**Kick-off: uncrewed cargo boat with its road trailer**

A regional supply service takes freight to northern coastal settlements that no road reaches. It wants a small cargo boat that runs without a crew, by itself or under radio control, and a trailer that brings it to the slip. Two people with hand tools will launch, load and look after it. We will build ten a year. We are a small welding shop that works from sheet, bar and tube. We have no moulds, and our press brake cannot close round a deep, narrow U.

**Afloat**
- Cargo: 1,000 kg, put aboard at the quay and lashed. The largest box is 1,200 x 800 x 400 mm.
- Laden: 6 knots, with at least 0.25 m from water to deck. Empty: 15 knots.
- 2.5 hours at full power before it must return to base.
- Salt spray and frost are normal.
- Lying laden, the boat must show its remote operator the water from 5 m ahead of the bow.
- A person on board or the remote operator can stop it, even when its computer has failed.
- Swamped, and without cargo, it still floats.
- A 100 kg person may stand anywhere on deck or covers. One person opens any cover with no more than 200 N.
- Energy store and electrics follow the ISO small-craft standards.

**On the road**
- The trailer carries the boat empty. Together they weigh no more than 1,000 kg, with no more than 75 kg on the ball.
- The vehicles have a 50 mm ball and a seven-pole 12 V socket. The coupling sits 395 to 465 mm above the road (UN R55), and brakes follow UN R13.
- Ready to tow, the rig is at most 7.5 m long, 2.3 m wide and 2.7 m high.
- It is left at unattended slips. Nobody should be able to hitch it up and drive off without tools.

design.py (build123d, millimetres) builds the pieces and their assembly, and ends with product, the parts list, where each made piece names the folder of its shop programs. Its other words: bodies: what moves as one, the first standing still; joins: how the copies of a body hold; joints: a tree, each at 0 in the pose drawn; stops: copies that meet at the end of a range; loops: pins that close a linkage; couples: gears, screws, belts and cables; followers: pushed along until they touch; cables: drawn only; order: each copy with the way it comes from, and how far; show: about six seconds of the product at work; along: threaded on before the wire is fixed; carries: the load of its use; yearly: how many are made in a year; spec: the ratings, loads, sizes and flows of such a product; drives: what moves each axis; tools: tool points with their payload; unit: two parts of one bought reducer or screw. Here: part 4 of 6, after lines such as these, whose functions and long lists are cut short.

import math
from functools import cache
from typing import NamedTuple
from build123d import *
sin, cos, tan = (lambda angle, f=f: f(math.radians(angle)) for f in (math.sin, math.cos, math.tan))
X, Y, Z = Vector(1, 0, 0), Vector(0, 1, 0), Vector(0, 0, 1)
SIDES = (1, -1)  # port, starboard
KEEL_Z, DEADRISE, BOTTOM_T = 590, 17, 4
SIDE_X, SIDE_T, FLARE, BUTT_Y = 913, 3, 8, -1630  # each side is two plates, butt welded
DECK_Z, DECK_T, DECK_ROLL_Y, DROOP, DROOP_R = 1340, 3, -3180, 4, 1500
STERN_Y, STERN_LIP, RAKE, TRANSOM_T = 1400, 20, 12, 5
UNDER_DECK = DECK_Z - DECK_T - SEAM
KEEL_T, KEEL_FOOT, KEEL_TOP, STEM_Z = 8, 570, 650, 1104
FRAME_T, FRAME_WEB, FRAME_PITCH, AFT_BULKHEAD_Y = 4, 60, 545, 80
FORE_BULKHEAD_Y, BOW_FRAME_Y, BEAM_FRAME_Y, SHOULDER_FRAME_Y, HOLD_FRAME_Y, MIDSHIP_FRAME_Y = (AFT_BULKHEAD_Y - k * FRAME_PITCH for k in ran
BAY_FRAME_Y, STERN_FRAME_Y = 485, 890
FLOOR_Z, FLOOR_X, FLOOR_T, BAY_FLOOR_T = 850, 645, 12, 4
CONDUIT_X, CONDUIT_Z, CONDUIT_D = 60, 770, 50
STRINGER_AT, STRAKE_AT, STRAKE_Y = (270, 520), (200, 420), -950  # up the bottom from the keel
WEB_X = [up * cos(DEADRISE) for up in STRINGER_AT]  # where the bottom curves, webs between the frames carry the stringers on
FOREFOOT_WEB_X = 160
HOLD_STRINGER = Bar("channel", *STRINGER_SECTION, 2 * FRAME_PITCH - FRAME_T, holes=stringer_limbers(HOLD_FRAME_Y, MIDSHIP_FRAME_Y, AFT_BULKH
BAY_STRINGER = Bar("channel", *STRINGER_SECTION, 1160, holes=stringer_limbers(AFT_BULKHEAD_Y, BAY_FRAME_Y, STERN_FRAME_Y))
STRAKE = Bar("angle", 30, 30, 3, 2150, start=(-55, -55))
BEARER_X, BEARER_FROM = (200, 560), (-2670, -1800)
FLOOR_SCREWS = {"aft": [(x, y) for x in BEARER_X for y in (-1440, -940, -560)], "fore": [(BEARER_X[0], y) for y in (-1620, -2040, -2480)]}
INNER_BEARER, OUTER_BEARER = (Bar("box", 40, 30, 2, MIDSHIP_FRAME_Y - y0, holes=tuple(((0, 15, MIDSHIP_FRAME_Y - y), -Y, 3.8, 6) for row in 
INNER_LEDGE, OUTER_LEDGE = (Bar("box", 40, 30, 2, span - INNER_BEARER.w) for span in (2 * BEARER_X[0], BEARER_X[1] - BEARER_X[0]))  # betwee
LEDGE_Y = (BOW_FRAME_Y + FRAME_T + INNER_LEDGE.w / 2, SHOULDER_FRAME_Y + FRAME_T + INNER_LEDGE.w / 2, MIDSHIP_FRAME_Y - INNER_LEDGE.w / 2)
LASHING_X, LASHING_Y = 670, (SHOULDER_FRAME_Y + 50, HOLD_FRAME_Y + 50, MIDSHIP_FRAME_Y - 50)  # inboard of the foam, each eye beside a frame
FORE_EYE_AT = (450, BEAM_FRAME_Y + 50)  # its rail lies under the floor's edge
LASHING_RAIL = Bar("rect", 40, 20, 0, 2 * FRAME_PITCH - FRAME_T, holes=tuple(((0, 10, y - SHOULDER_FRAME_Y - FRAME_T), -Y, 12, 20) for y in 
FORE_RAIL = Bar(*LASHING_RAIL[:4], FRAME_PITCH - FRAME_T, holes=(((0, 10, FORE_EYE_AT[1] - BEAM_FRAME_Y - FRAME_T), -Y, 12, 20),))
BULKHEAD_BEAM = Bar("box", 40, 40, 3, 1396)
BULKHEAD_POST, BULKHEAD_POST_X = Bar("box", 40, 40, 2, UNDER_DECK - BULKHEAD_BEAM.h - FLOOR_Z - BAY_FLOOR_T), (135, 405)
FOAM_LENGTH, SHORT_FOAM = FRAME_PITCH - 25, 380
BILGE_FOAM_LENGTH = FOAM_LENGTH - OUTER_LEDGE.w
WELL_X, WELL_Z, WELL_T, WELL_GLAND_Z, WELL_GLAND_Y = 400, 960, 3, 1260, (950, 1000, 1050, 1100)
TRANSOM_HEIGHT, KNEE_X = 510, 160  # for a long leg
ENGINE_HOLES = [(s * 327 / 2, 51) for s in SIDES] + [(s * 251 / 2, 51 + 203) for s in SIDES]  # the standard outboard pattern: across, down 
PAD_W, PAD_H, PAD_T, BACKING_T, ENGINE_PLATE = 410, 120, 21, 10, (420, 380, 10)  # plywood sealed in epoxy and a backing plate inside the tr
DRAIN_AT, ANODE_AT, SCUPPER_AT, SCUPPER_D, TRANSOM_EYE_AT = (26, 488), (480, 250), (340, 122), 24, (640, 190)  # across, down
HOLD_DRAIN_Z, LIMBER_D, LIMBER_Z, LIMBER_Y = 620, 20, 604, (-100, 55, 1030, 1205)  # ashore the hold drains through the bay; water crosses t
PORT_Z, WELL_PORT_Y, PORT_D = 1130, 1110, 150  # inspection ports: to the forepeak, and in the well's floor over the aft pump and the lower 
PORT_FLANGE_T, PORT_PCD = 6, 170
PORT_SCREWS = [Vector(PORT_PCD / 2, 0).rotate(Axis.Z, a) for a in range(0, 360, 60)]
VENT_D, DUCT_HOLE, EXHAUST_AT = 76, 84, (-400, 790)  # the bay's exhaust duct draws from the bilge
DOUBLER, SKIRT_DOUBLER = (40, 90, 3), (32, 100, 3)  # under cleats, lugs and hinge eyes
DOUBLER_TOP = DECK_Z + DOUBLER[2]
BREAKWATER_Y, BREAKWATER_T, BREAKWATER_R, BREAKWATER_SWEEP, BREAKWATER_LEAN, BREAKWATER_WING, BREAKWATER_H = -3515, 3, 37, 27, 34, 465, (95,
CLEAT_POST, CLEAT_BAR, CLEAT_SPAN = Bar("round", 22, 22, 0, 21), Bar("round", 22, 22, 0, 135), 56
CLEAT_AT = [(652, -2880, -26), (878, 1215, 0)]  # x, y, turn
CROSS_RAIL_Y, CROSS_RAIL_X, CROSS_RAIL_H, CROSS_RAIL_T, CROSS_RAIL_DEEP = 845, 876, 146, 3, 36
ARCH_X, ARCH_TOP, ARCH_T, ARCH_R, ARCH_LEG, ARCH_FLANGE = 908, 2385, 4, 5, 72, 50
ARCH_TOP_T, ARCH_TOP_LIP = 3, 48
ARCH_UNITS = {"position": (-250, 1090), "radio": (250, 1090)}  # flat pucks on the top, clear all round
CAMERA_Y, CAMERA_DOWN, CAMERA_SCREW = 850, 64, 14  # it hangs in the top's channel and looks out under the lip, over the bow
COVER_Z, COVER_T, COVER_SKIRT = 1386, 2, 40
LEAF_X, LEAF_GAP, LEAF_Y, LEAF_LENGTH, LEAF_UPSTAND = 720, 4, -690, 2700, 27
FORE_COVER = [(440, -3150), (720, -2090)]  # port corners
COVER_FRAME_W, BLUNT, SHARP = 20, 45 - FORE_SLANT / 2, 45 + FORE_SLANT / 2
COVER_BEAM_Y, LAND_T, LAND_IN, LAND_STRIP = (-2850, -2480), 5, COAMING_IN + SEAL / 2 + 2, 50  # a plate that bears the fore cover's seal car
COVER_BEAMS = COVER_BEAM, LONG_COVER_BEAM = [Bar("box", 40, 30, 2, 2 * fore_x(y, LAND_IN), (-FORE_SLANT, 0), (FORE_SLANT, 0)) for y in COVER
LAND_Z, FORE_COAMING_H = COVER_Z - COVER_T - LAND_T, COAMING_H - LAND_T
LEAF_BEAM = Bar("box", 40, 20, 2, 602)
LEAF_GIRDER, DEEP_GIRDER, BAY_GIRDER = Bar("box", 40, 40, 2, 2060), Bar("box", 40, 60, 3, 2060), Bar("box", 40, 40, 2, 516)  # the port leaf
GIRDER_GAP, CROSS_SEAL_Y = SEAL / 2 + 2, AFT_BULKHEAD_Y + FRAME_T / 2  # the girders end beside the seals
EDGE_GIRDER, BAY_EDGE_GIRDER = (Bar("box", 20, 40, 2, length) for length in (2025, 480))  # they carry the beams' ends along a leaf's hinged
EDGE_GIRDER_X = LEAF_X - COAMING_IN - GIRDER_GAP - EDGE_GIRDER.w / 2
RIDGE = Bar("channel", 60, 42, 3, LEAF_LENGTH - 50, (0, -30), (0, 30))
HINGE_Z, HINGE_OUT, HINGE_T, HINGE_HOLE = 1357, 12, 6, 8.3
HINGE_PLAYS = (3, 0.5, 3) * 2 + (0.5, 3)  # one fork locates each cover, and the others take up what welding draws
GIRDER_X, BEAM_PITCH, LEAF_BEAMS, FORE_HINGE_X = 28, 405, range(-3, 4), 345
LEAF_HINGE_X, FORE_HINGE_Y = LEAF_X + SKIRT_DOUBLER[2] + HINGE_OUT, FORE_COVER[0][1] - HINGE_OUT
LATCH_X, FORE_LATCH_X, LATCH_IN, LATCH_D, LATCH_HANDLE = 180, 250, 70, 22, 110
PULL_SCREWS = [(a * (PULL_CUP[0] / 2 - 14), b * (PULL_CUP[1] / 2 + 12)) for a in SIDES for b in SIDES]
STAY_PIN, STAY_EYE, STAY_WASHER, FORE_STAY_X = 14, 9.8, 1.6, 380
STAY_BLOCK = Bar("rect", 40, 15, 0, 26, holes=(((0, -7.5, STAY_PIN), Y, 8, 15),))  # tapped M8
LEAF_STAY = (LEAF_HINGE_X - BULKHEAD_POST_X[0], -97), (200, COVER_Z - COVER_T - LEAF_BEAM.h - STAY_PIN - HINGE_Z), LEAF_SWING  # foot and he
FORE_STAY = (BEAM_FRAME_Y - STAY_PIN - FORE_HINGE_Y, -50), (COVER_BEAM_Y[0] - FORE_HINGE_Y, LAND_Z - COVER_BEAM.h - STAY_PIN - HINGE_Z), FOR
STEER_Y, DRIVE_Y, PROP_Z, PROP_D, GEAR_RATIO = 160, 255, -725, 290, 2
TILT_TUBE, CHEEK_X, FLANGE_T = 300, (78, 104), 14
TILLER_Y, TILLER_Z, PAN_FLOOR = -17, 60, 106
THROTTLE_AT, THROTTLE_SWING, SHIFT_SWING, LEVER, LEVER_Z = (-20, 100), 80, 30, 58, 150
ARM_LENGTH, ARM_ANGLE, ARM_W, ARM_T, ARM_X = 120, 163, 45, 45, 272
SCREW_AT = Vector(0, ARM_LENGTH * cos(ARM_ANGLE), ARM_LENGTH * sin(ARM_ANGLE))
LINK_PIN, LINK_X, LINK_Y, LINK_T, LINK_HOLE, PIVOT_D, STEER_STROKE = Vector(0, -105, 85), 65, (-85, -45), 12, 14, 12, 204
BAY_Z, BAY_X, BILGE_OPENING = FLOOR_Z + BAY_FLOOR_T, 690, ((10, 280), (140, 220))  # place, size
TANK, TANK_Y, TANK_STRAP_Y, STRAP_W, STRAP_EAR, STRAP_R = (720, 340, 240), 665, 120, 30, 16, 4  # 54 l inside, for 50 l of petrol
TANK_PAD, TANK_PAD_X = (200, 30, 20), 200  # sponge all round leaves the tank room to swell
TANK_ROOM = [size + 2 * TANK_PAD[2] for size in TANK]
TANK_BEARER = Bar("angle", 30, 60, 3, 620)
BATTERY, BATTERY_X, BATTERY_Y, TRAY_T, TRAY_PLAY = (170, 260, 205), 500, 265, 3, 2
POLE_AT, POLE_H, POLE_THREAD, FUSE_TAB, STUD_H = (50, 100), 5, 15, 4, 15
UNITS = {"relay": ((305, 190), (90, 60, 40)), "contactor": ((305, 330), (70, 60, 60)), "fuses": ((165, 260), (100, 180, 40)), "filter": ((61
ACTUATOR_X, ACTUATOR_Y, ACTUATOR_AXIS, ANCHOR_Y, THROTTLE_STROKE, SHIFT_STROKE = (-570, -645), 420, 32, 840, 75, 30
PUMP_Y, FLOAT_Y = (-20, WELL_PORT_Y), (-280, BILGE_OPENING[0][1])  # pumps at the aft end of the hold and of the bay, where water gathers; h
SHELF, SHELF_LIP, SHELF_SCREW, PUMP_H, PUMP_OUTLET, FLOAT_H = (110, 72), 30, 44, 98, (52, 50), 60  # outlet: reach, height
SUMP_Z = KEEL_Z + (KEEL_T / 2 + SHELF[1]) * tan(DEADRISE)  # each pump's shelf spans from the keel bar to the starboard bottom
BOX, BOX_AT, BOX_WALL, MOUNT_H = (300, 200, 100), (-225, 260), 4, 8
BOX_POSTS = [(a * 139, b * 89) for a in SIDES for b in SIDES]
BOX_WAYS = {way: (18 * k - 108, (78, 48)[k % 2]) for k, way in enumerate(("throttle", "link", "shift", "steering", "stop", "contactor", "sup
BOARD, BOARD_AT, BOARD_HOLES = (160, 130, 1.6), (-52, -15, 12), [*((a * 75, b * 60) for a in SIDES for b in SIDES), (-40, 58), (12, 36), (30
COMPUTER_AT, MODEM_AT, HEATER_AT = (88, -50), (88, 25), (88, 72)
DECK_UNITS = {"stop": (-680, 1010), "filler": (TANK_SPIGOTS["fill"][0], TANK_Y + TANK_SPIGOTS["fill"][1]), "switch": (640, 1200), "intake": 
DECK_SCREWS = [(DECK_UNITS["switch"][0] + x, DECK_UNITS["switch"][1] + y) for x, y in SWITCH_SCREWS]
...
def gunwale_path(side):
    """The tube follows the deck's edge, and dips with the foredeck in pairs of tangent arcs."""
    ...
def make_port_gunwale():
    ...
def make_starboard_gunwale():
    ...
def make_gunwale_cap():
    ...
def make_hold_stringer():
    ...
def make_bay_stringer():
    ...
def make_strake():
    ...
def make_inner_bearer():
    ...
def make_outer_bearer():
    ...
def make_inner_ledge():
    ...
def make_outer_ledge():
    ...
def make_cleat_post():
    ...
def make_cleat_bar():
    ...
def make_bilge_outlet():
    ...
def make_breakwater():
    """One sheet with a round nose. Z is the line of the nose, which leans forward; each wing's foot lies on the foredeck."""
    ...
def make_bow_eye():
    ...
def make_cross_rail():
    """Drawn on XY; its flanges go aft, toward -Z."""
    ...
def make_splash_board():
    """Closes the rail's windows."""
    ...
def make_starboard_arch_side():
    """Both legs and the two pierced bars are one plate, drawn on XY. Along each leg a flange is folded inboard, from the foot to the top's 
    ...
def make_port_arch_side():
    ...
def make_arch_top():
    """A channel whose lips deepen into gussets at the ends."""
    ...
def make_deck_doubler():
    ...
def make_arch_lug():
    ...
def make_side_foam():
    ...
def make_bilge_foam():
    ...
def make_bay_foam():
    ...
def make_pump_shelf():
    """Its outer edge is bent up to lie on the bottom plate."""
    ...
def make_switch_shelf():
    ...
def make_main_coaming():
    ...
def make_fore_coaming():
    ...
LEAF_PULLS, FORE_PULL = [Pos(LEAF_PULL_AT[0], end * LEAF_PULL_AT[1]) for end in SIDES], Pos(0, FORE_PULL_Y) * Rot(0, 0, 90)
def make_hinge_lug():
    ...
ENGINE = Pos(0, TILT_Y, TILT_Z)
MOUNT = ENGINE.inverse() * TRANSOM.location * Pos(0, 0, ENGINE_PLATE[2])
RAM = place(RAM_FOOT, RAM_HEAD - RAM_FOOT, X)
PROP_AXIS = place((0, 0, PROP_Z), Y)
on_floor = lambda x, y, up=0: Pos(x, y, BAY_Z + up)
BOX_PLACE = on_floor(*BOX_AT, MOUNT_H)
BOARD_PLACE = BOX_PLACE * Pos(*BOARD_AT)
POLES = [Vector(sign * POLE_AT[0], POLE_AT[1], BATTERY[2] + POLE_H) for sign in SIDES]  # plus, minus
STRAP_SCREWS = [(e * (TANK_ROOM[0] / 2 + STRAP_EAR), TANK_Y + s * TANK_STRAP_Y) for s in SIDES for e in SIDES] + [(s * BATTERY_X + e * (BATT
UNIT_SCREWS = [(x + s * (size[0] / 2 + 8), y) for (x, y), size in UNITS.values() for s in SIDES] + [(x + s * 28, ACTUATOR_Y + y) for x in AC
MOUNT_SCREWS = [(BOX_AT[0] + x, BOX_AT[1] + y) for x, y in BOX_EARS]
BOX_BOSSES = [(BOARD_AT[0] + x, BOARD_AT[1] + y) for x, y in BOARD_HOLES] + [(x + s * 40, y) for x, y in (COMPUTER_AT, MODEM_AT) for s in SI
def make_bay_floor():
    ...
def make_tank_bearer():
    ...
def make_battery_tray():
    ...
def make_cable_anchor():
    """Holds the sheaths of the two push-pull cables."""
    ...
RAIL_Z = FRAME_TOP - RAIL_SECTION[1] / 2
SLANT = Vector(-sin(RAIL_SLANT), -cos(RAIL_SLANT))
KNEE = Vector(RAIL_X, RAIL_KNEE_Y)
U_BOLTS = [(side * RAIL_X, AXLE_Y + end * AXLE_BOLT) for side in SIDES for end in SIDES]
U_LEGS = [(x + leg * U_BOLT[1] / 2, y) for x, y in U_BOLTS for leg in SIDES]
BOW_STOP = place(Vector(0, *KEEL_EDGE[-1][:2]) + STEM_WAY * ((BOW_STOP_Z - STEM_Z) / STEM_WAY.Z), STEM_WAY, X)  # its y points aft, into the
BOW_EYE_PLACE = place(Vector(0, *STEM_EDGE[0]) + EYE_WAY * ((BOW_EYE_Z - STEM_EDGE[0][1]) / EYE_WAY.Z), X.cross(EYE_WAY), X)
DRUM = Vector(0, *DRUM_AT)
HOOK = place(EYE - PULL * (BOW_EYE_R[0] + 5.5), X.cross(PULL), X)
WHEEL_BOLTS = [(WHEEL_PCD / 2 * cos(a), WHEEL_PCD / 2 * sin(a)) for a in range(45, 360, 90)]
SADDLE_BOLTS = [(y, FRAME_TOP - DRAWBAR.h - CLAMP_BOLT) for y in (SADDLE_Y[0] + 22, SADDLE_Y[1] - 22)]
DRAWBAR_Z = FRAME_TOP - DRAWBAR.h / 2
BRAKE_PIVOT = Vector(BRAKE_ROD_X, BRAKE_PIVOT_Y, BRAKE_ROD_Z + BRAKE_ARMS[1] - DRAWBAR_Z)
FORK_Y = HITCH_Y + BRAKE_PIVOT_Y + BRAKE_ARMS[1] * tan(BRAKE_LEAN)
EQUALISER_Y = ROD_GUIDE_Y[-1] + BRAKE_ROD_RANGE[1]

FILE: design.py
def make_cable_abutment():
    """It is welded to the drawbar's side and underside, and holds the sheaths of both brake cables."""
    x, z, wall, under = BRAKE_ROD_X - BRAKE_CABLE_X - 20, BRAKE_ROD_Z, -DRAWBAR.w / 2, FRAME_TOP - DRAWBAR.h
    with BuildPart() as plate:
        with BuildSketch():
            add(outline([(wall, under), (wall, under + 75), (wall - 14, under + 75, 4), (x, z + 14, 12), (x, z - 20, 12), (wall + 8, z - 20, 12), (wall + 40, under - 14, 4), (wall + 40, under)]))
            with Locations(*((BRAKE_ROD_X + side * BRAKE_CABLE_X, z) for side in SIDES)):
                Circle(FERRULE_D / 2 + 0.5, mode=Mode.SUBTRACT)
        extrude(amount=ABUTMENT_T)
    return plate.part


@cache
def make_cable_ferrule():
    with BuildPart() as ferrule:
        hexagon((0, 0, 0), Z, 19, 8)
        turned([(0, -FERRULE_L[0]), (FERRULE_D / 2, -FERRULE_L[0]), (FERRULE_D / 2, 0), (7, 0), (7, FERRULE_L[1]), (0, FERRULE_L[1])])
        bore(-Z * FERRULE_L[0], Z * FERRULE_L[1], 5)
    return ferrule.part


# ================================================================ Standard parts
@cache
def make_bolt(d, length):
    with BuildPart() as bolt:
        hexagon((0, 0, 0), Z, *BOLT_HEAD[d])
        rod((0, 0, 0), (0, 0, -length), d)
    return bolt.part


@cache
def make_nut(d):
    with BuildPart() as nut:
        hexagon((0, 0, 0), Z, BOLT_HEAD[d][0], NUT_HEIGHT[d][0])
        rod((0, 0, 0), (0, 0, NUT_HEIGHT[d][1]), 0.9 * BOLT_HEAD[d][0])
        bore((0, 0, 0), (0, 0, NUT_HEIGHT[d][1]), d)
    return nut.part


@cache
def make_washer(hole, d, t):
    with BuildPart() as washer:
        turned([(hole / 2, 0), (d / 2, 0), (d / 2, t), (hole / 2, t)])
    return washer.part


@cache
def make_stay_screw():
    """ISO 7379, shoulder 10 x 10, M8."""
    with BuildPart() as screw:
        turned([(0, -13), (4, -13), (4, -2.8), (3.1, -2.8), (3.1, 0), (5, 0), (5, 10), (8, 10), (8, 17, 0.6), (0, 17)])
        with BuildSketch(Plane.XY.offset(17)):
            RegularPolygon(2.5, 6, major_radius=False)
        extrude(amount=-4.2, mode=Mode.SUBTRACT)
    return screw.part


@cache
def make_pan_screw(d, length, head, high, point=0):
    with BuildPart() as screw:
        turned([(0, -length), (d / 10 if point else d / 2 - 0.3, -length), (d / 2, (point or 0.3) - length), (d / 2, 0), (head / 2, 0), (head / 2, high, 0.55 * high), (0, high)])
        for size in ((0.5 * head, 0.12 * head), (0.12 * head, 0.5 * head)):
            with Locations((0, 0, high)):
                Box(*size, high, mode=Mode.SUBTRACT)
    return screw.part


def make_tapping_screw(d, length):
    return make_pan_screw(d, length, round(1.9 * d, 1), round(0.83 * d, 1), 0.8 * d)


@cache
def make_wood_screw():
    with BuildPart() as screw:
        turned([(0, -30), (0.25, -30), (3, -22.8), (3, -3), (6, 0), (0, 0)])
    return screw.part


@cache
def make_eye_bolt():
    """Its ring swivels on the collar, into the line of the strap."""
    with BuildPart() as eye:
        turned([(0, -18), (6, -18), (6, 0), (17, 0), (17, 8, 2), (3, 12), (0, 12)])
        with Locations(Location((0, 0, 30), (90, 0, 0))):
            Torus(20, 5)
    return eye.part


@cache
def make_gland(d):
    flats, high, thread, way = GLAND[d][:4]
    with BuildPart() as gland:
        hexagon((0, 0, 0), Z, flats, 0.64 * high)
        turned([(0, -thread - 2), (d / 2, -thread - 2), (d / 2, 0), (0.48 * flats, 0), (0.48 * flats, high, 0.2 * flats), (0, high)])
        bore((0, 0, -thread - 2), (0, 0, high), way)
    return gland.part


@cache
def make_grommet(hole, way, wall, outside):
    with BuildPart() as grommet:
        r, lip = hole / 2, outside / 2
        turned([(way / 2, 4), (lip, 4, 2), (lip, 0), (r, 0), (r, -wall), (lip, -wall), (lip, -wall - 4, 2), (way / 2, -wall - 4)])
    return grommet.part


@cache
def make_panel_nut(d, flats, thick):
    with BuildPart() as nut:
        hexagon((0, 0, 0), Z, flats, thick)
        bore((0, 0, 0), (0, 0, thick), d)
    return nut.part


# ================================================================ Where the copies stand
HERE = Location()
FLIP = Rot(180, 0, 0)
station = lambda y: place((0, y, 0), -Y, X)
behind = lambda places, grip: [at * Pos(0, 0, -grip) * FLIP for at in places]
way_of = lambda at, local=Z: (at * Pos(local)).position - at.position
on_deck = lambda x, y, up=0: Pos(x, y, DECK_Z + up)
turn_about = lambda y: Pos(0, y, 0) * Rot(0, 0, 180) * Pos(0, -y, 0)
RAKED = Vector(0, sin(RAKE), cos(RAKE))

ARCH_BOLTS = [place((side * ARCH_X, y, z), X * side, Y * side) for side in SIDES for y, z in ARCH_BOLTS_YZ]
ARCH_LUGS = [place((side * (ARCH_X - ARCH_T - HINGE_T), y, z), X * side, Y * side) for side in SIDES for y, z in ARCH_BOLTS_YZ]
HINGES = [place((side * LEAF_HINGE_X, LEAF_Y + k * BEAM_PITCH, HINGE_Z), -Y * side, X * side) for side in SIDES for k in LEAF_BEAMS[::3]]
HINGES += [place((side * FORE_HINGE_X, FORE_HINGE_Y, HINGE_Z), -X, -Y) for side in SIDES]
HINGE_LUGS = [at * Pos(0, 0, end * (HINGE_T + play)) for at, play in zip(HINGES, HINGE_PLAYS) for end in SIDES]
CLEATS = [Pos(side * x, y, DOUBLER_TOP) * Rot(0, 0, side * turn) for x, y, turn in CLEAT_AT for side in SIDES]
CLEAT_POSTS = [at * Pos(0, end * CLEAT_SPAN / 2, 0) for at in CLEATS for end in SIDES]
foam_at = lambda length, *middles: [place((0, y + side * length / 2, 0), -Y * side, X * side) for side in SIDES for y in middles]
FOAM_Y = [y + (FRAME_PITCH + FRAME_T) / 2 for y in (HOLD_FRAME_Y, MIDSHIP_FRAME_Y)]
PUMPS = [Pos(-(KEEL_T + SHELF[1]) / 2, y, SUMP_Z + FRAME_T) * Rot(0, 0, 90) for y in PUMP_Y]
FLOATS = [Pos(0, y, KEEL_TOP + FRAME_T) for y in FLOAT_Y]  # across the keel bar, with a screw on each side of it
ANODE_BOLTS = [TRANSOM.location * Pos(x, down, 7) for x, down in both_sides(*ANODE_AT)]
ENGINE_WASHERS = [TRANSOM.location * Pos(x, down, -TRANSOM_T - (PAD_T + BACKING_T) * (down < PAD_H)) * FLIP for x, down in ENGINE_HOLES]
ENGINE_EARS = [ENGINE * MOUNT * Pos(x, down, FLANGE_T) for x, down in ENGINE_HOLES]
ON_WASHERS = [at * Pos(0, 0, 2.5) for at in ENGINE_WASHERS]

LEAVES = [Pos(0, LEAF_Y, COVER_Z - COVER_T) * Rot(0, 0, turn) for turn in (0, 180)]
COVER_LINE = [p + Z * (COVER_Z - COVER_T - COVER_SKIRT / 2) for p in shifted(FORE_HATCH, COVER_FRAME_W / 2, True)]
cover_edge = lambda a, b, out: place(COVER_LINE[a], COVER_LINE[b] - COVER_LINE[a], (COVER_LINE[b] - COVER_LINE[a]).cross(Z) * out)
HINGE_BOLTS, HINGE_NUTS = ([at * turn * Pos(0, 0, 1.5 * HINGE_T + play) for at, play in zip(HINGES, HINGE_PLAYS)] for turn in (HERE, FLIP))
LATCHES = [leaf * Pos(LATCH_X, end * (LEAF_LENGTH / 2 - LATCH_IN), COVER_T) * Rot(0, 0, 90 - 90 * end) for leaf in LEAVES for end in SIDES] + [Pos(*at, COVER_Z) for at in both_sides(FORE_LATCH_X, FORE_COVER[1][1] - LATCH_IN)]
PULLS = [leaf * Pos(0, 0, COVER_T) * at for leaf in LEAVES for at in LEAF_PULLS] + [Pos(0, 0, COVER_Z) * FORE_PULL]
girder = lambda bar, side, y, x=GIRDER_X: place((side * x, y, COVER_Z - COVER_T - bar.h / 2), Y, X)
# Foot and head of each stay: Z is the pin, from the face of its block; Y points to the block's welded end.
STAY_PINS = [place((side * (LEAF_HINGE_X - inward), AFT_BULKHEAD_Y + FRAME_T + BULKHEAD_POST.h + STAY_BLOCK.h, HINGE_Z + up), Y, -X) for side in SIDES for inward, up in LEAF_STAY[:2]]
STAY_PINS += [place((FORE_STAY_X, FORE_HINGE_Y + inward, HINGE_Z + up), -X, way) for (inward, up), way in zip(FORE_STAY[:2], (Z, -Y))]
STAYS = [place((foot * Pos(0, 0, STAY_WASHER + 5)).position, head.position - foot.position, way_of(foot)) for foot, head in zip(STAY_PINS[::2], STAY_PINS[1::2])]

ARM_WAY = SCREW_AT.normalized()
ARM_BOLTS = [ENGINE * place(at + X * side * (ARM_X + ARM_T), X * side, Y) for at in (Vector(), SCREW_AT) for side in SIDES]
WELL_GLANDS = [place((side * WELL_X, y, WELL_GLAND_Z), -X * side, Z) for side in SIDES for y in WELL_GLAND_Y]
BULKHEAD_GLANDS = [place((side * CONDUIT_X, AFT_BULKHEAD_Y, CONDUIT_Z), -Y, X) for side in SIDES]
BOX_SOCKETS = [BOX_PLACE * place((x, BOX[1] / 2, z), Y, X) for x, z in BOX_WAYS.values()]
LEAD_GLANDS = [on_deck(*at) for at in ARCH_LEADS.values()]
ON_ARCH = {unit: Pos(*at, ARCH_TOP) for unit, at in ARCH_UNITS.items()}
TANK_PLACE = on_floor(0, TANK_Y, TANK_PAD[2])
# The pads stick to the floor, to the bearers, and inside each strap's top and legs.
TANK_PADS = [place((a * TANK_PAD_X, b * TANK_STRAP_Y, 0), -Z, X) for b in SIDES for a in SIDES] + [place((a * TANK_PAD_X, b * TANK[1] / 2, 27), Y * b, X) for b in SIDES for a in SIDES]
TANK_PADS += [pad for b in SIDES for a in SIDES for pad in (place((a * TANK_PAD_X, b * TANK_STRAP_Y, TANK[2]), Z, X), place((a * TANK[0] / 2, b * TANK_STRAP_Y, TANK[2] / 2), X * a, Z))]
CABLE_HUBS = [place((x, ANCHOR_Y + 3, BAY_Z + ACTUATOR_AXIS), Y, X) for x in ACTUATOR_X]
ROD_TIPS = [Vector(x, ACTUATOR_Y + out, BAY_Z + ACTUATOR_AXIS) for x, out in zip(ACTUATOR_X, (205, 240))]
BATTERIES = [on_floor(side * BATTERY_X, BATTERY_Y, TRAY_T) for side in SIDES]
DRAIN = TRANSOM.location * Pos(*DRAIN_AT)
PORTS = [place((0, FORE_BULKHEAD_Y + FRAME_T, PORT_Z), Y, X), Pos(0, WELL_PORT_Y, WELL_Z)]
HOLD_DRAIN = place((DRAIN_AT[0], AFT_BULKHEAD_Y, HOLD_DRAIN_Z), -Y, X)
BAY_VENTS = [on_deck(*DECK_UNITS[unit]) for unit in ("intake", "blower")]

CROSS_Z = FRAME_TOP - CROSS_SECTION[1] / 2
# Each bracket's back lies on its cross member; Y points out of the channel.
BRACKETS = [Pos(side * BUNK_X, y + face * CROSS_SECTION[0] / 2, POST_FOOT) * Rot(0, 0, 90 - 90 * face) for side in SIDES for y, face in zip(CROSS_Y, POST_FACES)]
POST_HANDS = [side * face for side in SIDES for face in POST_FACES]
POSTS = {which: [at * Pos(0, POST_BRACKET.wall, 0) for at, mine in zip(BRACKETS, POST_HANDS) if mine == which] for which in SIDES}
CAPS = [Pos(side * BUNK_X, y, POST_FOOT + BUNK_POST.length) * Rot(0, 0, 90 - 90 * side) * Rot(0, -DEADRISE, 0) for side in SIDES for y in POST_Y]
POST_BOLTS = [at * place((0, 0, z - POST_FOOT), -Y, X) for at in BRACKETS for z in POST_BOLT_Z]
ROLLERS = [place((0, y, ROLLER_Z), X, Y) for y in ROLLER_Y]
ROLLER_GRIP = ROLLER_SLEEVE.length + 2 * ROLLER_T
WHEELS = [place((side * WHEEL_X, 0, WHEEL_R), X * side, Z) for side in SIDES]
GUARD_BOLTS = [place((side * x, end * (GUARD[0][0] + GUARD_STAY.h), GUARD_BOLT_Z), Y * end, X) for side in SIDES for end in SIDES for x in GUARD_BOLT_X]
LAMP_BRACKETS = [Pos(0, LAMP_Y, LAMP_Z) * Rot(0, turn, 0) * Pos(RAIL_X + RAIL_SECTION[0] / 2, 0, 0) for turn in (0, 180)]
LAMPS = [at * Pos(LAMP_X, 0, 0) for at in LAMP_BRACKETS]
on_slant = lambda side, along, z: hand(side, KNEE + SLANT * along) + Z * z
GUARD_SLOPE = Vector(0, GUARD[1][0] - GUARD[2][0], GUARD[2][1] - GUARD[1][1]).normalized()
SADDLE_BOLT_PLACES = [place((-SADDLE_X - SADDLE_T, y, z), -X, Y) for y, z in SADDLE_BOLTS]
POST_WAY, ARM_UP = Vector(0, -1, 1).normalized(), Vector(0, 1, 1).normalized()
POST_BASE = Vector(0, POST_BASE_Y, SADDLE_TOP)
STOP_PIN = (BOW_STOP * Pos(0, -BOW_STOP_OUT, 0)).position
ARM_ROOT = POST_BASE + POST_WAY * (STOP_PIN - POST_BASE).dot(POST_WAY)
COLLAR_BOLT_PLACE = place(ARM_ROOT - ARM_UP * COLLAR_BOLT + X * COLLAR_X, X, Y)
STOP_BOLT = place(STOP_PIN - X * (BOW_STOP_ARM.w / 2 + BOW_STOP_CHEEK[2]), -X, Y)
WINCH_BOLTS = [Pos(0, y, SHELF_Z - WINCH_SHELF.wall) * FLIP for y in WINCH_BOLT_Y]
CRANK = place((0, *CRANK_AT), X, -Z)
JOCKEY = Pos(JOCKEY_X, JOCKEY_Y, 0)
CASTOR = JOCKEY * Rot(Z=-JOCKEY_SWIVEL) * place((0, JOCKEY_TRAIL, JOCKEY_R), X)
JOCKEY_BOLTS = [place((-DRAWBAR.w / 2, JOCKEY_Y + s * JOCKEY_BOLT, FRAME_TOP - DRAWBAR.h / 2), -X, Y) for s in SIDES]
COUPLING_SEATS = ON_DRAWBAR, ON_REST = Pos(0, HITCH_Y, DRAWBAR_Z), Pos(-RAIL_X - (RAIL_SECTION[0] + COUPLING_REST.w) / 2, REST_Y, FRAME_TOP - REST_LAP + COUPLING_REST.h / 2)
COUPLING = ON_DRAWBAR if TOWING else ON_REST
COUPLING_BOLTS = [COUPLING * Pos(0, y, DRAWBAR.h / 2 + COUPLING_T) for y in COUPLING_BOLT_Y]
BRAKE_LEVERS = COUPLING * Pos(BRAKE_PIVOT) * Rot(BRAKE_LEAN, 0, 0)
BREAKAWAY_HOOK = COUPLING * place(BREAKAWAY_EYE - Z * (BREAKAWAY_EYE_D - SNAP_HOOK[0]) / 2, X, Y)
on_brake_rod = lambda y, x=0: place((BRAKE_ROD_X + x, y, BRAKE_ROD_Z), Y, -X)
FORK_PIN_PLACE = place(on_brake_rod(FORK_Y, BRAKE_ROD_D).position, X, -Y)
FERRULES = [on_brake_rod(ABUTMENT_Y + ABUTMENT_T, side * BRAKE_CABLE_X) for side in SIDES]

PLACES = {
    **dict.fromkeys(("Keel bar", "Stem bar", "Port bottom", "Starboard bottom", "Port chine", "Starboard chine", "Port side", "Starboard side", "Port quarter", "Starboard quarter", "Motor well", "Deck", "Port gunwale", "Starboard gunwale", "Arch top"), [HERE]),
    "Fore bulkhead": [station(FORE_BULKHEAD_Y)],
    "Bow frame": [station(BOW_FRAME_Y)],
    "Beam frame": [station(BEAM_FRAME_Y)],
    "Shoulder frame": [station(SHOULDER_FRAME_Y)],
    "Hold frame": [station(HOLD_FRAME_Y)],
    "Midship frame": [station(MIDSHIP_FRAME_Y)],
    "Aft bulkhead": [station(AFT_BULKHEAD_Y)],
    "Bay frame": [station(BAY_FRAME_Y)],
    "Stern frame": [station(STERN_FRAME_Y)],
    "Transom": [place(Vector(0, STERN_Y, DECK_Z) - RAKED * DECK_Z, -TRANSOM.z_dir, X)],
    "Transom knee": [Pos(side * KNEE_X, 0, 0) for side in SIDES],
    "Engine plate": [TRANSOM.location * Pos(0, ENGINE_PLATE[1] / 2, 0)],
    **dict.fromkeys(("Inner web", "Fore web", "Bow web"), [Pos(side * WEB_X[0], 0, 0) for side in SIDES]),
    **dict.fromkeys(("Outer web", "Fore outer web", "Bow outer web"), [Pos(side * WEB_X[1], 0, 0) for side in SIDES]),
    "Forefoot web": [Pos(side * FOREFOOT_WEB_X, 0, 0) for side in SIDES],
    "Lashing rail": [place((side * LASHING_X, SHOULDER_FRAME_Y + FRAME_T, FLOOR_Z + LASHING_RAIL.h / 2), Y, -X) for side in SIDES],
    "Fore rail": [place((side * FORE_EYE_AT[0], BEAM_FRAME_Y + FRAME_T, FLOOR_Z - FORE_RAIL.h / 2), Y, -X) for side in SIDES],
    "Bulkhead beam": [place((-BULKHEAD_BEAM.length / 2, AFT_BULKHEAD_Y + FRAME_T + BULKHEAD_BEAM.w / 2, UNDER_DECK - BULKHEAD_BEAM.h / 2), X, Y)],
    "Bulkhead post": [on_floor(side * x, AFT_BULKHEAD_Y + FRAME_T + BULKHEAD_POST.h / 2) for side in SIDES for x in BULKHEAD_POST_X],
    "Hold stringer": [place(on_bottom(side, up, HOLD_FRAME_Y + FRAME_T, HOLD_STRINGER.h), Y, Y.cross(bottom_normal(side))) for side in SIDES for up in STRINGER_AT],
    "Bay stringer": [place(on_bottom(side, up, AFT_BULKHEAD_Y + FRAME_T, BAY_STRINGER.h), Y, Y.cross(bottom_normal(side))) for side in SIDES for up in STRINGER_AT],
    "Strake": [place(on_bottom(side, up, STRAKE_Y, -BOTTOM_T - (STRAKE.w + STRAKE.wall) * sin(45)), Y, Y.cross(bottom_normal(side))) * Rot(0, 0, 225) for side in SIDES for up in STRAKE_AT],
    "Inner bearer": [place((side * BEARER_X[0], MIDSHIP_FRAME_Y, FLOOR_Z - INNER_BEARER.h / 2), -Y, X) for side in SIDES],
    "Outer bearer": [place((side * BEARER_X[1], MIDSHIP_FRAME_Y, FLOOR_Z - OUTER_BEARER.h / 2), -Y, X) for side in SIDES],
    "Inner ledge": [place((-INNER_LEDGE.length / 2, y, FLOOR_Z - INNER_LEDGE.h / 2), X, Y) for y in LEDGE_Y],
    "Outer ledge": [place((side * (BEARER_X[0] + INNER_BEARER.w / 2), y, FLOOR_Z - OUTER_LEDGE.h / 2), X * side, Y) for y in LEDGE_Y[1:] for side in SIDES],
    "Pump shelf": [at * Pos(0, 0, -FRAME_T) for at in PUMPS],
    "Switch shelf": [at * Pos(0, 0, -FRAME_T) for at in FLOATS],
    "Bay floor": [Pos(0, 0, FLOOR_Z)],
    "Tank bearer": [place((-side * TANK_BEARER.length / 2, TANK_Y + side * TANK_ROOM[1] / 2, BAY_Z), X * side, Y * side) for side in SIDES],
    "Battery tray": [on_floor(side * BATTERY_X, BATTERY_Y) for side in SIDES],
    "Cable anchor": [on_floor(0, ANCHOR_Y)],
    "Main coaming": [on_deck(0, 0), turn_about(LEAF_Y) * on_deck(0, 0)],
    "Fore coaming": [on_deck(0, 0)],
    "Gunwale cap": [place(gunwale_path(side)[0] @ 0, Y) for side in SIDES],
    "Breakwater": [Pos(DECK.meet(0, Vector(0, BREAKWATER_Y, DECK_Z), Z)) * Rot(BREAKWATER_LEAN + DROOP, 0, 0)],
    "Deck doubler": [at * Pos(0, 0, -DOUBLER[2]) for at in CLEATS] + [on_deck(math.copysign(ARCH_X - 14, at.position.X), at.position.Y) for at in ARCH_LUGS] + [at * place((6, DECK_Z - HINGE_Z, 0), Y, X) for at in HINGES],
    "Cleat post": CLEAT_POSTS,
    "Cleat bar": [at * place((0, -CLEAT_BAR.length / 2, CLEAT_POST.length + CLEAT_BAR.w / 2), Y) for at in CLEATS],
    "Bow eye": [BOW_EYE_PLACE],
    "Transom eye": [TRANSOM.location * Pos(at) for at in both_sides(*TRANSOM_EYE_AT)],
    "Bilge outlet": OUTLETS,
    "Cross rail": [on_deck(0, 0) * station(CROSS_RAIL_Y)],
    "Splash board": [on_deck(0, 0) * station(CROSS_RAIL_Y)],
    "Hinge lug": HINGE_LUGS,
    "Arch lug": ARCH_LUGS,
    "Port arch side": [place((ARCH_X, 0, 0), -X, -Y)],
    "Starboard arch side": [place((-ARCH_X, 0, 0), X, Y)],
    "Arch bolt": ARCH_BOLTS,
    "Arch nut": behind(ARCH_BOLTS, ARCH_T + HINGE_T),
    "Side foam": foam_at(FOAM_LENGTH, *FOAM_Y),
    "Bilge foam": foam_at(BILGE_FOAM_LENGTH, *(y - OUTER_LEDGE.w / 2 for y in FOAM_Y)),
    "Bay foam": foam_at(SHORT_FOAM, *((a + FRAME_T + b) / 2 for a, b in ((AFT_BULKHEAD_Y, BAY_FRAME_Y), (BAY_FRAME_Y, STERN_FRAME_Y)))),
    "Quarter foam": foam_at(SHORT_FOAM, STERN_FRAME_Y + 10 + SHORT_FOAM / 2),
    "Lashing eye": [Pos(side * x, y, z) * Rot(0, 0, 90) for side in SIDES for x, y, z in ((*FORE_EYE_AT, FLOOR_Z), *((LASHING_X, y, FLOOR_Z + LASHING_RAIL.h) for y in LASHING_Y))],
    **dict.fromkeys(("Aft floor", "Fore floor"), [Pos(0, 0, FLOOR_Z)]),
    "Floor screw": [Pos(side * x, y, FLOOR_Z + FLOOR_T) for row in FLOOR_SCREWS.values() for x, y in row for side in SIDES],
    "Frame grommet": [place((CONDUIT_X, y, CONDUIT_Z), -Y, X) for y in (BOW_FRAME_Y, BEAM_FRAME_Y, SHOULDER_FRAME_Y, HOLD_FRAME_Y, MIDSHIP_FRAME_Y, BAY_FRAME_Y)],
    "Duct grommet": [place((EXHAUST_AT[0], STERN_FRAME_Y, EXHAUST_AT[1]), -Y, X)],
    "Inspection port": PORTS,
    "Flange screw": [port * Pos(at + Z * PORT_FLANGE_T) for port in PORTS for at in PORT_SCREWS],
    "Scupper valve": [TRANSOM.location * Pos(at) for at in both_sides(*SCUPPER_AT)],
    "Vent loop": [on_deck(*LOOP_AT, -LOOP_TAIL) * Rot(0, 0, 90)],
    "Vent pipe": [at * Pos(0, 0, -PIPE_TAIL) for at in BAY_VENTS],
    "Vent hood": BAY_VENTS,
    "Vent cheek": [at * place((x, 0, 0), X, Y) for at in BAY_VENTS for x in (HOOD[0] / 2, -HOOD[0] / 2 - HOOD_T)],
    "Bay blower": BAY_VENTS[1:],
    "Blower screw": [BAY_VENTS[1] * place((0, end * (VENT_D / 2 + 5), -FAN_SCREW), Y * end, X) for end in SIDES],
    "Deck screw": [on_deck(*at, 4) for at in DECK_SCREWS],
    "Bilge pump": PUMPS,
    "Float switch": FLOATS,
    "Pump screw": [at * Pos(side * SHELF_SCREW, 0, 4) for at in PUMPS + FLOATS for side in SIDES],
    "Drain plug": [DRAIN, HOLD_DRAIN],
    "Anode": [at * Pos(0, 0, -7) for at in ANODE_BOLTS],
    "Anode bolt": ANODE_BOLTS,
    "Anode nut": behind(ANODE_BOLTS, 7 + TRANSOM_T),
    "Engine pad": [TRANSOM.location * Pos(0, PAD_H / 2, -TRANSOM_T - PAD_T)],
    "Backing plate": [TRANSOM.location * Pos(0, PAD_H / 2, -TRANSOM_T - PAD_T - BACKING_T)],
    # Covers and deck gear
    "Main seal": [at * Pos(0, -LEAF_Y, 0) for at in LEAVES],
    "Cross seal": [Pos(0, CROSS_SEAL_Y, COVER_Z - COVER_T) * Rot(0, 0, turn) for turn in (0, 180)],
    "Centre seal": [Pos(0, LEAF_Y, COVER_Z + RIDGE.h - RIDGE.wall)],
    "Hatch leaf": LEAVES,
    **{name: [girder(bar, side, CROSS_SEAL_Y - GIRDER_GAP - bar.length)] for name, bar, side in (("Deep girder", DEEP_GIRDER, 1), ("Leaf girder", LEAF_GIRDER, -1))},
    "Bay girder": [girder(BAY_GIRDER, side, CROSS_SEAL_Y + GIRDER_GAP) for side in SIDES],
    "Edge girder": [girder(EDGE_GIRDER, side, CROSS_SEAL_Y - GIRDER_GAP - EDGE_GIRDER.length, EDGE_GIRDER_X) for side in SIDES],
    "Bay edge girder": [girder(BAY_EDGE_GIRDER, side, CROSS_SEAL_Y + GIRDER_GAP, EDGE_GIRDER_X) for side in SIDES],

    "Leaf beam": [at * place((GIRDER_X + LEAF_GIRDER.w / 2, k * BEAM_PITCH, -LEAF_BEAM.h / 2), X, Y) for at in LEAVES for k in LEAF_BEAMS],
    "Hatch ridge": [place((0, LEAF_Y - RIDGE.length / 2, COVER_Z + RIDGE.h), Y, X)],
    "Fore cover sheet": [Pos(0, 0, COVER_Z - COVER_T)],
    **dict.fromkeys(("Seal land", "Fore seal"), [Pos(0, 0, LAND_Z)]),
    "Cover front edge": [cover_edge(3, 0, 1)],
    "Cover rear edge": [cover_edge(1, 2, 1)],
    "Cover side edge": [cover_edge(0, 1, 1), cover_edge(3, 2, -1)],
    **{name: [place((-bar.length / 2, y, LAND_Z - bar.h / 2), X, Y)] for name, bar, y in zip(("Cover beam", "Long cover beam"), COVER_BEAMS, COVER_BEAM_Y)},
    "Skirt doubler": [at * place((-HINGE_OUT - SKIRT_DOUBLER[2], 7, 0), X, Y) for at in HINGES[:6]],
    "Hinge eye": HINGES[:6],
    "Cover eye": HINGES[6:],
    "Hinge bolt": HINGE_BOLTS,
    "Hinge nut": HINGE_NUTS,
    **dict.fromkeys(("Latch body", "Latch handle", "Latch cam"), LATCHES),
    "Latch nut": behind(LATCHES, COVER_T),
    "Lifting pull": PULLS,
    "Pull screw": [at * Pos(*screw, 2) for at in PULLS for screw in PULL_SCREWS],
    "Stay block": [at * place((0, STAY_PIN, -STAY_BLOCK.h / 2), -Y, X) for at in STAY_PINS],
    "Stay washer": STAY_PINS,
    "Stay screw": [at * Pos(0, 0, STAY_WASHER) for at in STAY_PINS],
    **dict.fromkeys(("Leaf stay tube", "Leaf stay rod"), STAYS[:2]),
    **dict.fromkeys(("Fore stay tube", "Fore stay rod"), STAYS[2:]),
    **dict.fromkeys(("Paddle shaft", "Paddle blade", "Paddle collar", "Paddle grip"), [on_paddle(0)]),
    "Paddle clip": PADDLE_CLIPS,
    "Clip screw": [at * Pos(0, 0, 3) for at in PADDLE_CLIPS],
    **dict.fromkeys(("Rescue bag", "Bag ring", "Bag buckle"), [HERE]),
    # Outboard and steering
    **dict.fromkeys(("Stern bracket", "Swivel case", "Engine leg", "Gearcase", "Engine pan", "Powerhead", "Cowl", "Drive shaft", "Propeller shaft", "Steering housing"), [ENGINE]),
    **dict.fromkeys(("Tilt cylinder", "Tilt rod"), [ENGINE * RAM]),
    "Propeller": [ENGINE * PROP_AXIS],
    "Throttle lever": [ENGINE * Pos(*THROTTLE_AT) * Rot(0, 0, 180 + THROTTLE_SWING / 2)],
    "Shift rod": [ENGINE * Pos(0, STEER_Y)],
    "Upper engine bolt": ON_WASHERS[:2],
    "Lower engine bolt": ENGINE_EARS[2:],
    "Engine washer": ENGINE_WASHERS,
    "Engine nut": ENGINE_EARS[:2] + ON_WASHERS[2:],
    "Support rod": [ENGINE * place((0, 0, 0), X)],
    "Steering screw": [ENGINE * place(SCREW_AT, X)],
    "Steering spacer": [ENGINE * place(X * side * ARM_X, -X * side) for side in SIDES],
    "Support arm": [ENGINE * place(X * side * ARM_X, X * side, ARM_WAY) for side in SIDES],
    "Arm bolt": ARM_BOLTS,
    "Link plate": [ENGINE * Pos(0, 0, TILLER_Z)],
    "Link ear": [ENGINE * place(X * x, X, Y) for x in (LINK_X - LINK_T, -LINK_X)],
    "Pivot bush": [ENGINE * place(LINK_PIN + X * side * (LINK_X - LINK_T), X * side, Y) for side in SIDES] + [ENGINE * Pos(0, TILLER_Y, TILLER_Z)],
    "Pivot bolt": [ENGINE * place(LINK_PIN + X * side * (LINK_X - LINK_T - 0.2), X * side, Y) for side in SIDES] + [ENGINE * Pos(0, TILLER_Y, TILLER_Z)],
    # Machinery bay
    "Fuel tank": [TANK_PLACE],
    "Tank pad": [TANK_PLACE * at for at in TANK_PADS],
    "Tank vent": [TANK_VENT],
    "Tank strap": [on_floor(0, TANK_Y + side * TANK_STRAP_Y) for side in SIDES],
    "Battery": BATTERIES,
    **{name: [at * Pos(POLES[0])] for name, at in zip(("Start fuse", "Control fuse"), BATTERIES)},
    "Terminal bolt": [at * Pos(POLES[0] + Z * FUSE_TAB) for at in BATTERIES],
    "Battery strap": [on_floor(side * BATTERY_X, BATTERY_Y) for side in SIDES],
    "Strap screw": [on_floor(x, y, TRAY_T) for x, y in STRAP_SCREWS],
    "Main switch": [on_deck(*DECK_UNITS["switch"])],
    "Switch knob": [on_deck(*DECK_UNITS["switch"], 4)],
    "Charge relay": [on_floor(*UNITS["relay"][0])],
    "Steering contactor": [on_floor(*UNITS["contactor"][0])],
    "Fuse block": [on_floor(*UNITS["fuses"][0])],
    "Fuel filter": [on_floor(*UNITS["filter"][0])],
    "Actuator body": [on_floor(x, ACTUATOR_Y) for x in ACTUATOR_X],
    "Actuator rod": [place(tip, Y) for tip in ROD_TIPS],
    "Unit screw": [on_floor(x, y, 4) for x, y in UNIT_SCREWS],
    "Rubber mount": [on_floor(*at) for at in MOUNT_SCREWS],
    "Mount screw": [on_floor(*at, MOUNT_H + BOX_WALL) for at in MOUNT_SCREWS],
    "Control box": [BOX_PLACE],
    "Controller board": [BOARD_PLACE],
    "Computer": [BOX_PLACE * Pos(*COMPUTER_AT, BOARD_AT[2])],
    "Radio modem": [BOX_PLACE * Pos(*MODEM_AT, BOARD_AT[2])],
    "Heater pad": [BOX_PLACE * Pos(*HEATER_AT, BOX_WALL)],
    "Board screw": [BOX_PLACE * Pos(*at, BOARD_AT[2] + BOARD[2]) for at in BOX_BOSSES],
    "Box lid": [BOX_PLACE * Pos(0, 0, BOX[2])],
    "Lid screw": [BOX_PLACE * Pos(*at, BOX[2] + BOX_WALL) for at in BOX_POSTS],
    **dict.fromkeys(("Box socket", "Box plug"), BOX_SOCKETS),
    "Socket nut": behind(BOX_SOCKETS, BOX_WALL),
    "Small gland": LEAD_GLANDS,
    "Small gland nut": behind(LEAD_GLANDS, DECK_T),
    "Cable hub": CABLE_HUBS,
    "Hub nut": behind(CABLE_HUBS, 3),
    "Large gland": WELL_GLANDS + BULKHEAD_GLANDS,
    "Large gland nut": behind(WELL_GLANDS, WELL_T) + behind(BULKHEAD_GLANDS, FRAME_T),
    "Position receiver": [ON_ARCH["position"]],
    "Radio aerial": [ON_ARCH["radio"]],
    "Camera": [Pos(0, CAMERA_Y, ARCH_TOP - ARCH_TOP_T)],
    "Camera screw": [Pos(*at, ARCH_TOP) for at in both_sides(CAMERA_SCREW, CAMERA_Y)],
    "Panel nut": behind(ON_ARCH.values(), ARCH_TOP_T) + behind([TANK_VENT], SIDE_T) + behind([HOLD_DRAIN], FRAME_T) + behind([DRAIN], TRANSOM_T),
    **dict.fromkeys(("Stop button body", "Stop button head"), [on_deck(*DECK_UNITS["stop"])]),
    "Stop button nut": behind([on_deck(*DECK_UNITS["stop"])], DECK_T),
    "Fuel filler": [on_deck(*DECK_UNITS["filler"])],
    "Filler nut": behind([on_deck(*DECK_UNITS["filler"])], DECK_T),
    # Trailer
    "Drawbar": [place((0, HITCH_Y, FRAME_TOP - DRAWBAR.h / 2), Y, -X)],
    "Side rail": [Pos(0, 0, RAIL_Z) * Rot(0, turn, 0) for turn in (0, 180)],
    "Rail socket": [place(on_slant(side, SLANT_LENGTH, RAIL_Z + 1), -hand(side, SLANT), hand(side, SLANT.cross(Z))) for side in SIDES],  # the rail lies on its floor
    "Rail band": [place(on_slant(side, SLANT_LENGTH - RAIL_SOCKET.length + RAIL_BAND.length, RAIL_Z), -hand(side, SLANT), hand(side, SLANT.cross(Z))) for side in SIDES],
    "Cross member": [place((-INNER_X, y, CROSS_Z), X, Y) for y in CROSS_Y[1:]],
    "Half member": [place((side * DRAWBAR.w / 2, CROSS_Y[0], CROSS_Z), X * side, Y * side) for side in SIDES],
    "Post bracket": BRACKETS,
    "Bunk post": POSTS[1],
    "Opposite post": POSTS[-1],
    "Bunk cap": CAPS,
    "Bunk": [place(at.position + way_of(at) * (CAP_T + BUNK.h / 2) + Y * (BUNK_Y - POST_Y[0]), Y, way_of(at).cross(Y)) for at in CAPS[::len(POST_Y)]],
    "Bunk screw": [at * Pos(0, end * BUNK_SCREW, 0) * FLIP for at in CAPS for end in SIDES],
    "Post bolt": POST_BOLTS,
    "Post nut": behind(POST_BOLTS, POST_BRACKET.wall + BUNK_POST.wall),
    "Roller bracket": [Pos(0, y, FRAME_TOP) for y in ROLLER_Y],
    "Keel roller": ROLLERS,
    "Roller sleeve": [at * Pos(0, 0, -ROLLER_SLEEVE.length / 2) for at in ROLLERS],
    "Roller bolt": [at * Pos(0, 0, ROLLER_GRIP / 2) for at in ROLLERS],
    "Roller nut": behind(ROLLERS, ROLLER_GRIP / 2),
    "Axle": [HERE],
    "Axle U bolt": [Pos(*at, FRAME_TOP + U_BOLT[0] / 2 - U_BOLT[2]) * Rot(0, 0, 90) for at in U_BOLTS],
    "Axle nut": behind([Pos(*at, FRAME_TOP) for at in U_LEGS], RAIL_SECTION[1] + AXLE_SEAT),
    **dict.fromkeys(("Wheel hub", "Wheel rim", "Tyre"), WHEELS),
    "Wheel bolt": [at * Pos(*bolt, WHEEL_FACE + 4) for at in WHEELS for bolt in WHEEL_BOLTS],
    "Mudguard": [Rot(0, 0, turn) for turn in (0, 180)],
    "Mudguard lip": [place((side * GUARD_X[1], 0, 0), X * side, Y * side) for side in SIDES],
    "Stay plate": [place((side * (STAY_X - STAY_PLATE[2]), end * GUARD[0][0], RAIL_Z), X * side, Y) for side in SIDES for end in SIDES],
    "Mudguard stay": [place((side * STAY_X, end * (GUARD[0][0] + GUARD_STAY.h / 2), GUARD_BOLT_Z), X * side, Z) for side in SIDES for end in SIDES],
    "Guard sleeve": behind(GUARD_BOLTS, 0),
    "Guard bolt": GUARD_BOLTS,
    "Guard nut": behind(GUARD_BOLTS, GUARD_STAY.h + GUARD_T),
    "Front reflector": [place(Vector(side * sum(GUARD_X) / 2, -GUARD[1][0], GUARD[1][1]) + GUARD_SLOPE * 72, X.cross(GUARD_SLOPE), X) for side in SIDES],
    "Side reflector": [place(on_slant(side, REFLECTOR_AT, RAIL_Z) + hand(side, Z.cross(SLANT)) * RAIL_SECTION[0] / 2, hand(side, Z.cross(SLANT)), hand(side, SLANT)) for side in SIDES],
    "Tie loop": [place(on_slant(side, TIE_LOOP_AT, FRAME_TOP), Z, hand(side, Z.cross(SLANT))) for side in SIDES] + [Pos(side * RAIL_X, y, FRAME_TOP) for y in TIE_LOOP_Y for side in SIDES],
    "Lamp bracket": LAMP_BRACKETS,
    "Tail lamp": LAMPS,
    "Lamp bolt": [at * place((end * LAMP_SCREW, 0, 0), -Y, X) for at in LAMPS for end in SIDES],
    "Saddle top": [Pos(0, 0, FRAME_TOP)],
    "Saddle cheek": [place((x, 0, 0), X, Y) for x in (SADDLE_X, -SADDLE_X - SADDLE_T)],
    "Saddle bolt": SADDLE_BOLT_PLACES,
    "Saddle nut": behind(SADDLE_BOLT_PLACES, 2 * (SADDLE_X + SADDLE_T)),
    "Winch post": [place(POST_BASE, POST_WAY, -ARM_UP)],
    "Brace foot": [Pos(0, SADDLE_Y[0] + BRACE_FOOT[1] / 2 - 8, SADDLE_TOP)],
    "Winch brace": [Pos(0, BRACE_Y, SADDLE_TOP + BRACE_FOOT[2]) * Rot(-BRACE_LEAN, 0, 0) * Rot(0, 0, -90)],
    "Winch shelf": [place((0, SHELF_Y, SHELF_Z), Y, X)],
    "Arm collar": [place(ARM_ROOT, ARM_UP, X * side) for side in SIDES],
    "Collar bolt": [COLLAR_BOLT_PLACE],
    "Collar nut": behind([COLLAR_BOLT_PLACE], 2 * COLLAR_X),
    "Bow stop arm": [place(ARM_ROOT + ARM_UP * (WINCH_POST.w / 2 + COLLAR_T), ARM_UP, X)],
    "Bow stop cheek": [place(STOP_PIN + X * side * BOW_STOP_ARM.w / 2, X * side, ARM_UP) for side in SIDES],
    "Bow stop": [BOW_STOP],
    "Bow stop bolt": [STOP_BOLT],
    "Bow stop nut": behind([STOP_BOLT], BOW_STOP_ARM.w + 2 * BOW_STOP_CHEEK[2]),
    **dict.fromkeys(("Winch frame", "Winch strap"), [HERE]),
    "Winch drum": [place(DRUM, X)],
    **dict.fromkeys(("Winch crank", "Winch grip"), [CRANK]),
    "Winch hook": [HOOK],
    "Winch bolt": WINCH_BOLTS,
    "Winch nut": behind(WINCH_BOLTS, WINCH_SHELF.wall + 4),
    **dict.fromkeys(("Jockey clamp", "Clamp grip", "Jockey leg"), [JOCKEY]),
    "Jockey knob": [JOCKEY * Pos(0, -JOCKEY_CRANK, JOCKEY_TUBE[1] + 100)],
    **dict.fromkeys(("Jockey wheel", "Jockey tyre"), [CASTOR]),
    "Jockey sleeve": behind(JOCKEY_BOLTS, 0),
    "Jockey bolt": JOCKEY_BOLTS,
    "Jockey nut": behind(JOCKEY_BOLTS, DRAWBAR.w + 6),
    "Lead grommet": [place((0, LEAD_HOLES_Y[0], FRAME_TOP - DRAWBAR.h), -Z, X), place((DRAWBAR.w / 2, LEAD_HOLES_Y[1], FRAME_TOP - DRAWBAR.h / 2), X, Y)],
    "Trailer plug": [Pos(PLUG_AT)],
    "Coupling rest": [place(ON_REST.position, Y, -X)],
    "Coupling sleeve": [seat * Pos(0, y, -DRAWBAR.h / 2) for seat in COUPLING_SEATS for y in COUPLING_BOLT_Y],
    **dict.fromkeys(("Coupling housing", "Coupling head"), [COUPLING]),
    **dict.fromkeys(("Brake lever", "Hand brake"), [BRAKE_LEVERS]),
    "Breakaway hook": [BREAKAWAY_HOOK],
    "Coupling bolt": COUPLING_BOLTS,
    "Coupling nut": behind(COUPLING_BOLTS, DRAWBAR.h + COUPLING_T),
    "Rod guide": [station(y) for y in ROD_GUIDE_Y],
    "Brake rod": [on_brake_rod(FORK_Y)],
    "Fork pin": [FORK_PIN_PLACE],
    "Fork clip": [FORK_PIN_PLACE * Pos(0, 0, -FORK_PIN_HOLE[1])],
    "Brake equaliser": [on_brake_rod(EQUALISER_Y)],
    "Equaliser nut": [on_brake_rod(EQUALISER_Y + EQUALISER_T + BALL_NUT_H)],
    "Cable abutment": [station(ABUTMENT_Y + ABUTMENT_T)],
    "Cable ferrule": FERRULES,
    "Ferrule nut": behind(FERRULES, ABUTMENT_T),
}

if __name__ == "__main__":
    assembly = Compound(children=[
        *[at * make_keel_bar() for at in PLACES["Keel bar"]],  # Keel bar
        *[at * make_stem_bar() for at in PLACES["Stem bar"]],  # Stem bar
        *[at * make_port_bottom() for at in PLACES["Port bottom"]],  # Port bottom
        *[at * make_starboard_bottom() for at in PLACES["Starboard bottom"]],  # Starboard bottom
        *[at * make_port_chine() for at in PLACES["Port chine"]],  # Port chine
        *[at * make_starboard_chine() for at in PLACES["Starboard chine"]],  # Starboard chine
        *[at * make_port_side() for at in PLACES["Port side"]],  # Port side
        *[at * make_starboard_side() for at in PLACES["Starboard side"]],  # Starboard side
        *[at * make_port_quarter() for at in PLACES["Port quarter"]],  # Port quarter
        *[at * make_starboard_quarter() for at in PLACES["Starboard quarter"]],  # Starboard quarter
        *[at * make_motor_well() for at in PLACES["Motor well"]],  # Motor well
        *[at * make_deck() for at in PLACES["Deck"]],  # Deck
        *[at * make_port_gunwale() for at in PLACES["Port gunwale"]],  # Port gunwale
        *[at * make_starboard_gunwale() for at in PLACES["Starboard gunwale"]],  # Starboard gunwale
        *[at * make_arch_top() for at in PLACES["Arch top"]],  # Arch top
        *[at * make_fore_bulkhead() for at in PLACES["Fore bulkhead"]],  # Fore bulkhead
        *[at * make_bow_frame() for at in PLACES["Bow frame"]],  # Bow frame
        *[at * make_beam_frame() for at in PLACES["Beam frame"]],  # Beam frame

        *[at * make_shoulder_frame() for at in PLACES["Shoulder frame"]],  # Shoulder frame
        *[at * make_hold_frame() for at in PLACES["Hold frame"]],  # Hold frame
        *[at * make_midship_frame() for at in PLACES["Midship frame"]],  # Midship frame
        *[at * make_aft_bulkhead() for at in PLACES["Aft bulkhead"]],  # Aft bulkhead
        *[at * make_bay_frame() for at in PLACES["Bay frame"]],  # Bay frame
        *[at * make_stern_frame() for at in PLACES["Stern frame"]],  # Stern frame
        *[at * make_transom() for at in PLACES["Transom"]],  # Transom
        *[at * make_transom_knee() for at in PLACES["Transom knee"]],  # Transom knee
        *[at * make_engine_plate() for at in PLACES["Engine plate"]],  # Engine plate
        *[at * make_inner_web() for at in PLACES["Inner web"]],  # Inner web
        *[at * make_fore_web() for at in PLACES["Fore web"]],  # Fore web
        *[at * make_outer_web() for at in PLACES["Outer web"]],  # Outer web
        *[at * make_fore_outer_web() for at in PLACES["Fore outer web"]],  # Fore outer web
        *[at * make_bow_web() for at in PLACES["Bow web"]],  # Bow web
        *[at * make_bow_outer_web() for at in PLACES["Bow outer web"]],  # Bow outer web
        *[at * make_forefoot_web() for at in PLACES["Forefoot web"]],  # Forefoot web
        *[at * make_lashing_rail() for at in PLACES["Lashing rail"]],  # Lashing rail
        *[at * make_fore_rail() for at in PLACES["Fore rail"]],  # Fore rail
        *[at * make_bulkhead_beam() for at in PLACES["Bulkhead beam"]],  # Bulkhead beam
        *[at * make_bulkhead_post() for at in PLACES["Bulkhead post"]],  # Bulkhead post
        *[at * make_hold_stringer() for at in PLACES["Hold stringer"]],  # Hold stringer
        *[at * make_bay_stringer() for at in PLACES["Bay stringer"]],  # Bay stringer
        *[at * make_strake() for at in PLACES["Strake"]],  # Strake
        *[at * make_inner_bearer() for at in PLACES["Inner bearer"]],  # Inner bearer
        *[at * make_outer_bearer() for at in PLACES["Outer bearer"]],  # Outer bearer
        *[at * make_inner_ledge() for at in PLACES["Inner ledge"]],  # Inner ledge
        *[at * make_outer_ledge() for at in PLACES["Outer ledge"]],  # Outer ledge
        *[at * make_pump_shelf() for at in PLACES["Pump shelf"]],  # Pump shelf
        *[at * make_switch_shelf() for at in PLACES["Switch shelf"]],  # Switch shelf
        *[at * make_bay_floor() for at in PLACES["Bay floor"]],  # Bay floor
        *[at * make_tank_bearer() for at in PLACES["Tank bearer"]],  # Tank bearer
        *[at * make_battery_tray() for at in PLACES["Battery tray"]],  # Battery tray
        *[at * make_cable_anchor() for at in PLACES["Cable anchor"]],  # Cable anchor
        *[at * make_main_coaming() for at in PLACES["Main coaming"]],  # Main coaming
        *[at * make_fore_coaming() for at in PLACES["Fore coaming"]],  # Fore coaming
        *[at * make_gunwale_cap() for at in PLACES["Gunwale cap"]],  # Gunwale cap
        *[at * make_breakwater() for at in PLACES["Breakwater"]],  # Breakwater
        *[at * make_deck_doubler() for at in PLACES["Deck doubler"]],  # Deck doubler
        *[at * make_cleat_post() for at in PLACES["Cleat post"]],  # Cleat post
        *[at * make_cleat_bar() for at in PLACES["Cleat bar"]],  # Cleat bar
        *[at * make_bow_eye() for at in PLACES["Bow eye"]],  # Bow eye
        *[at * make_bow_eye() for at in PLACES["Transom eye"]],  # Transom eye
        *[at * make_bilge_outlet() for at in PLACES["Bilge outlet"]],  # Bilge outlet
        *[at * make_cross_rail() for at in PLACES["Cross rail"]],  # Cross rail
        *[at * make_splash_board() for at in PLACES["Splash board"]],  # Splash board
        *[at * make_hinge_lug() for at in PLACES["Hinge lug"]],  # Hinge lug
        *[at * make_arch_lug() for at in PLACES["Arch lug"]],  # Arch lug
        *[at * make_port_arch_side() for at in PLACES["Port arch side"]],  # Port arch side
        *[at * make_starboard_arch_side() for at in PLACES["Starboard arch side"]],  # Starboard arch side
        *[at * make_bolt(10, 25) for at in PLACES["Arch bolt"]],  # Arch bolt
        *[at * make_nut(10) for at in PLACES["Arch nut"]],  # Arch nut
        *[at * make_side_foam() for at in PLACES["Side foam"]],  # Side foam
        *[at * make_bilge_foam() for at in PLACES["Bilge foam"]],  # Bilge foam
        *[at * make_bay_foam() for at in PLACES["Bay foam"]],  # Bay foam
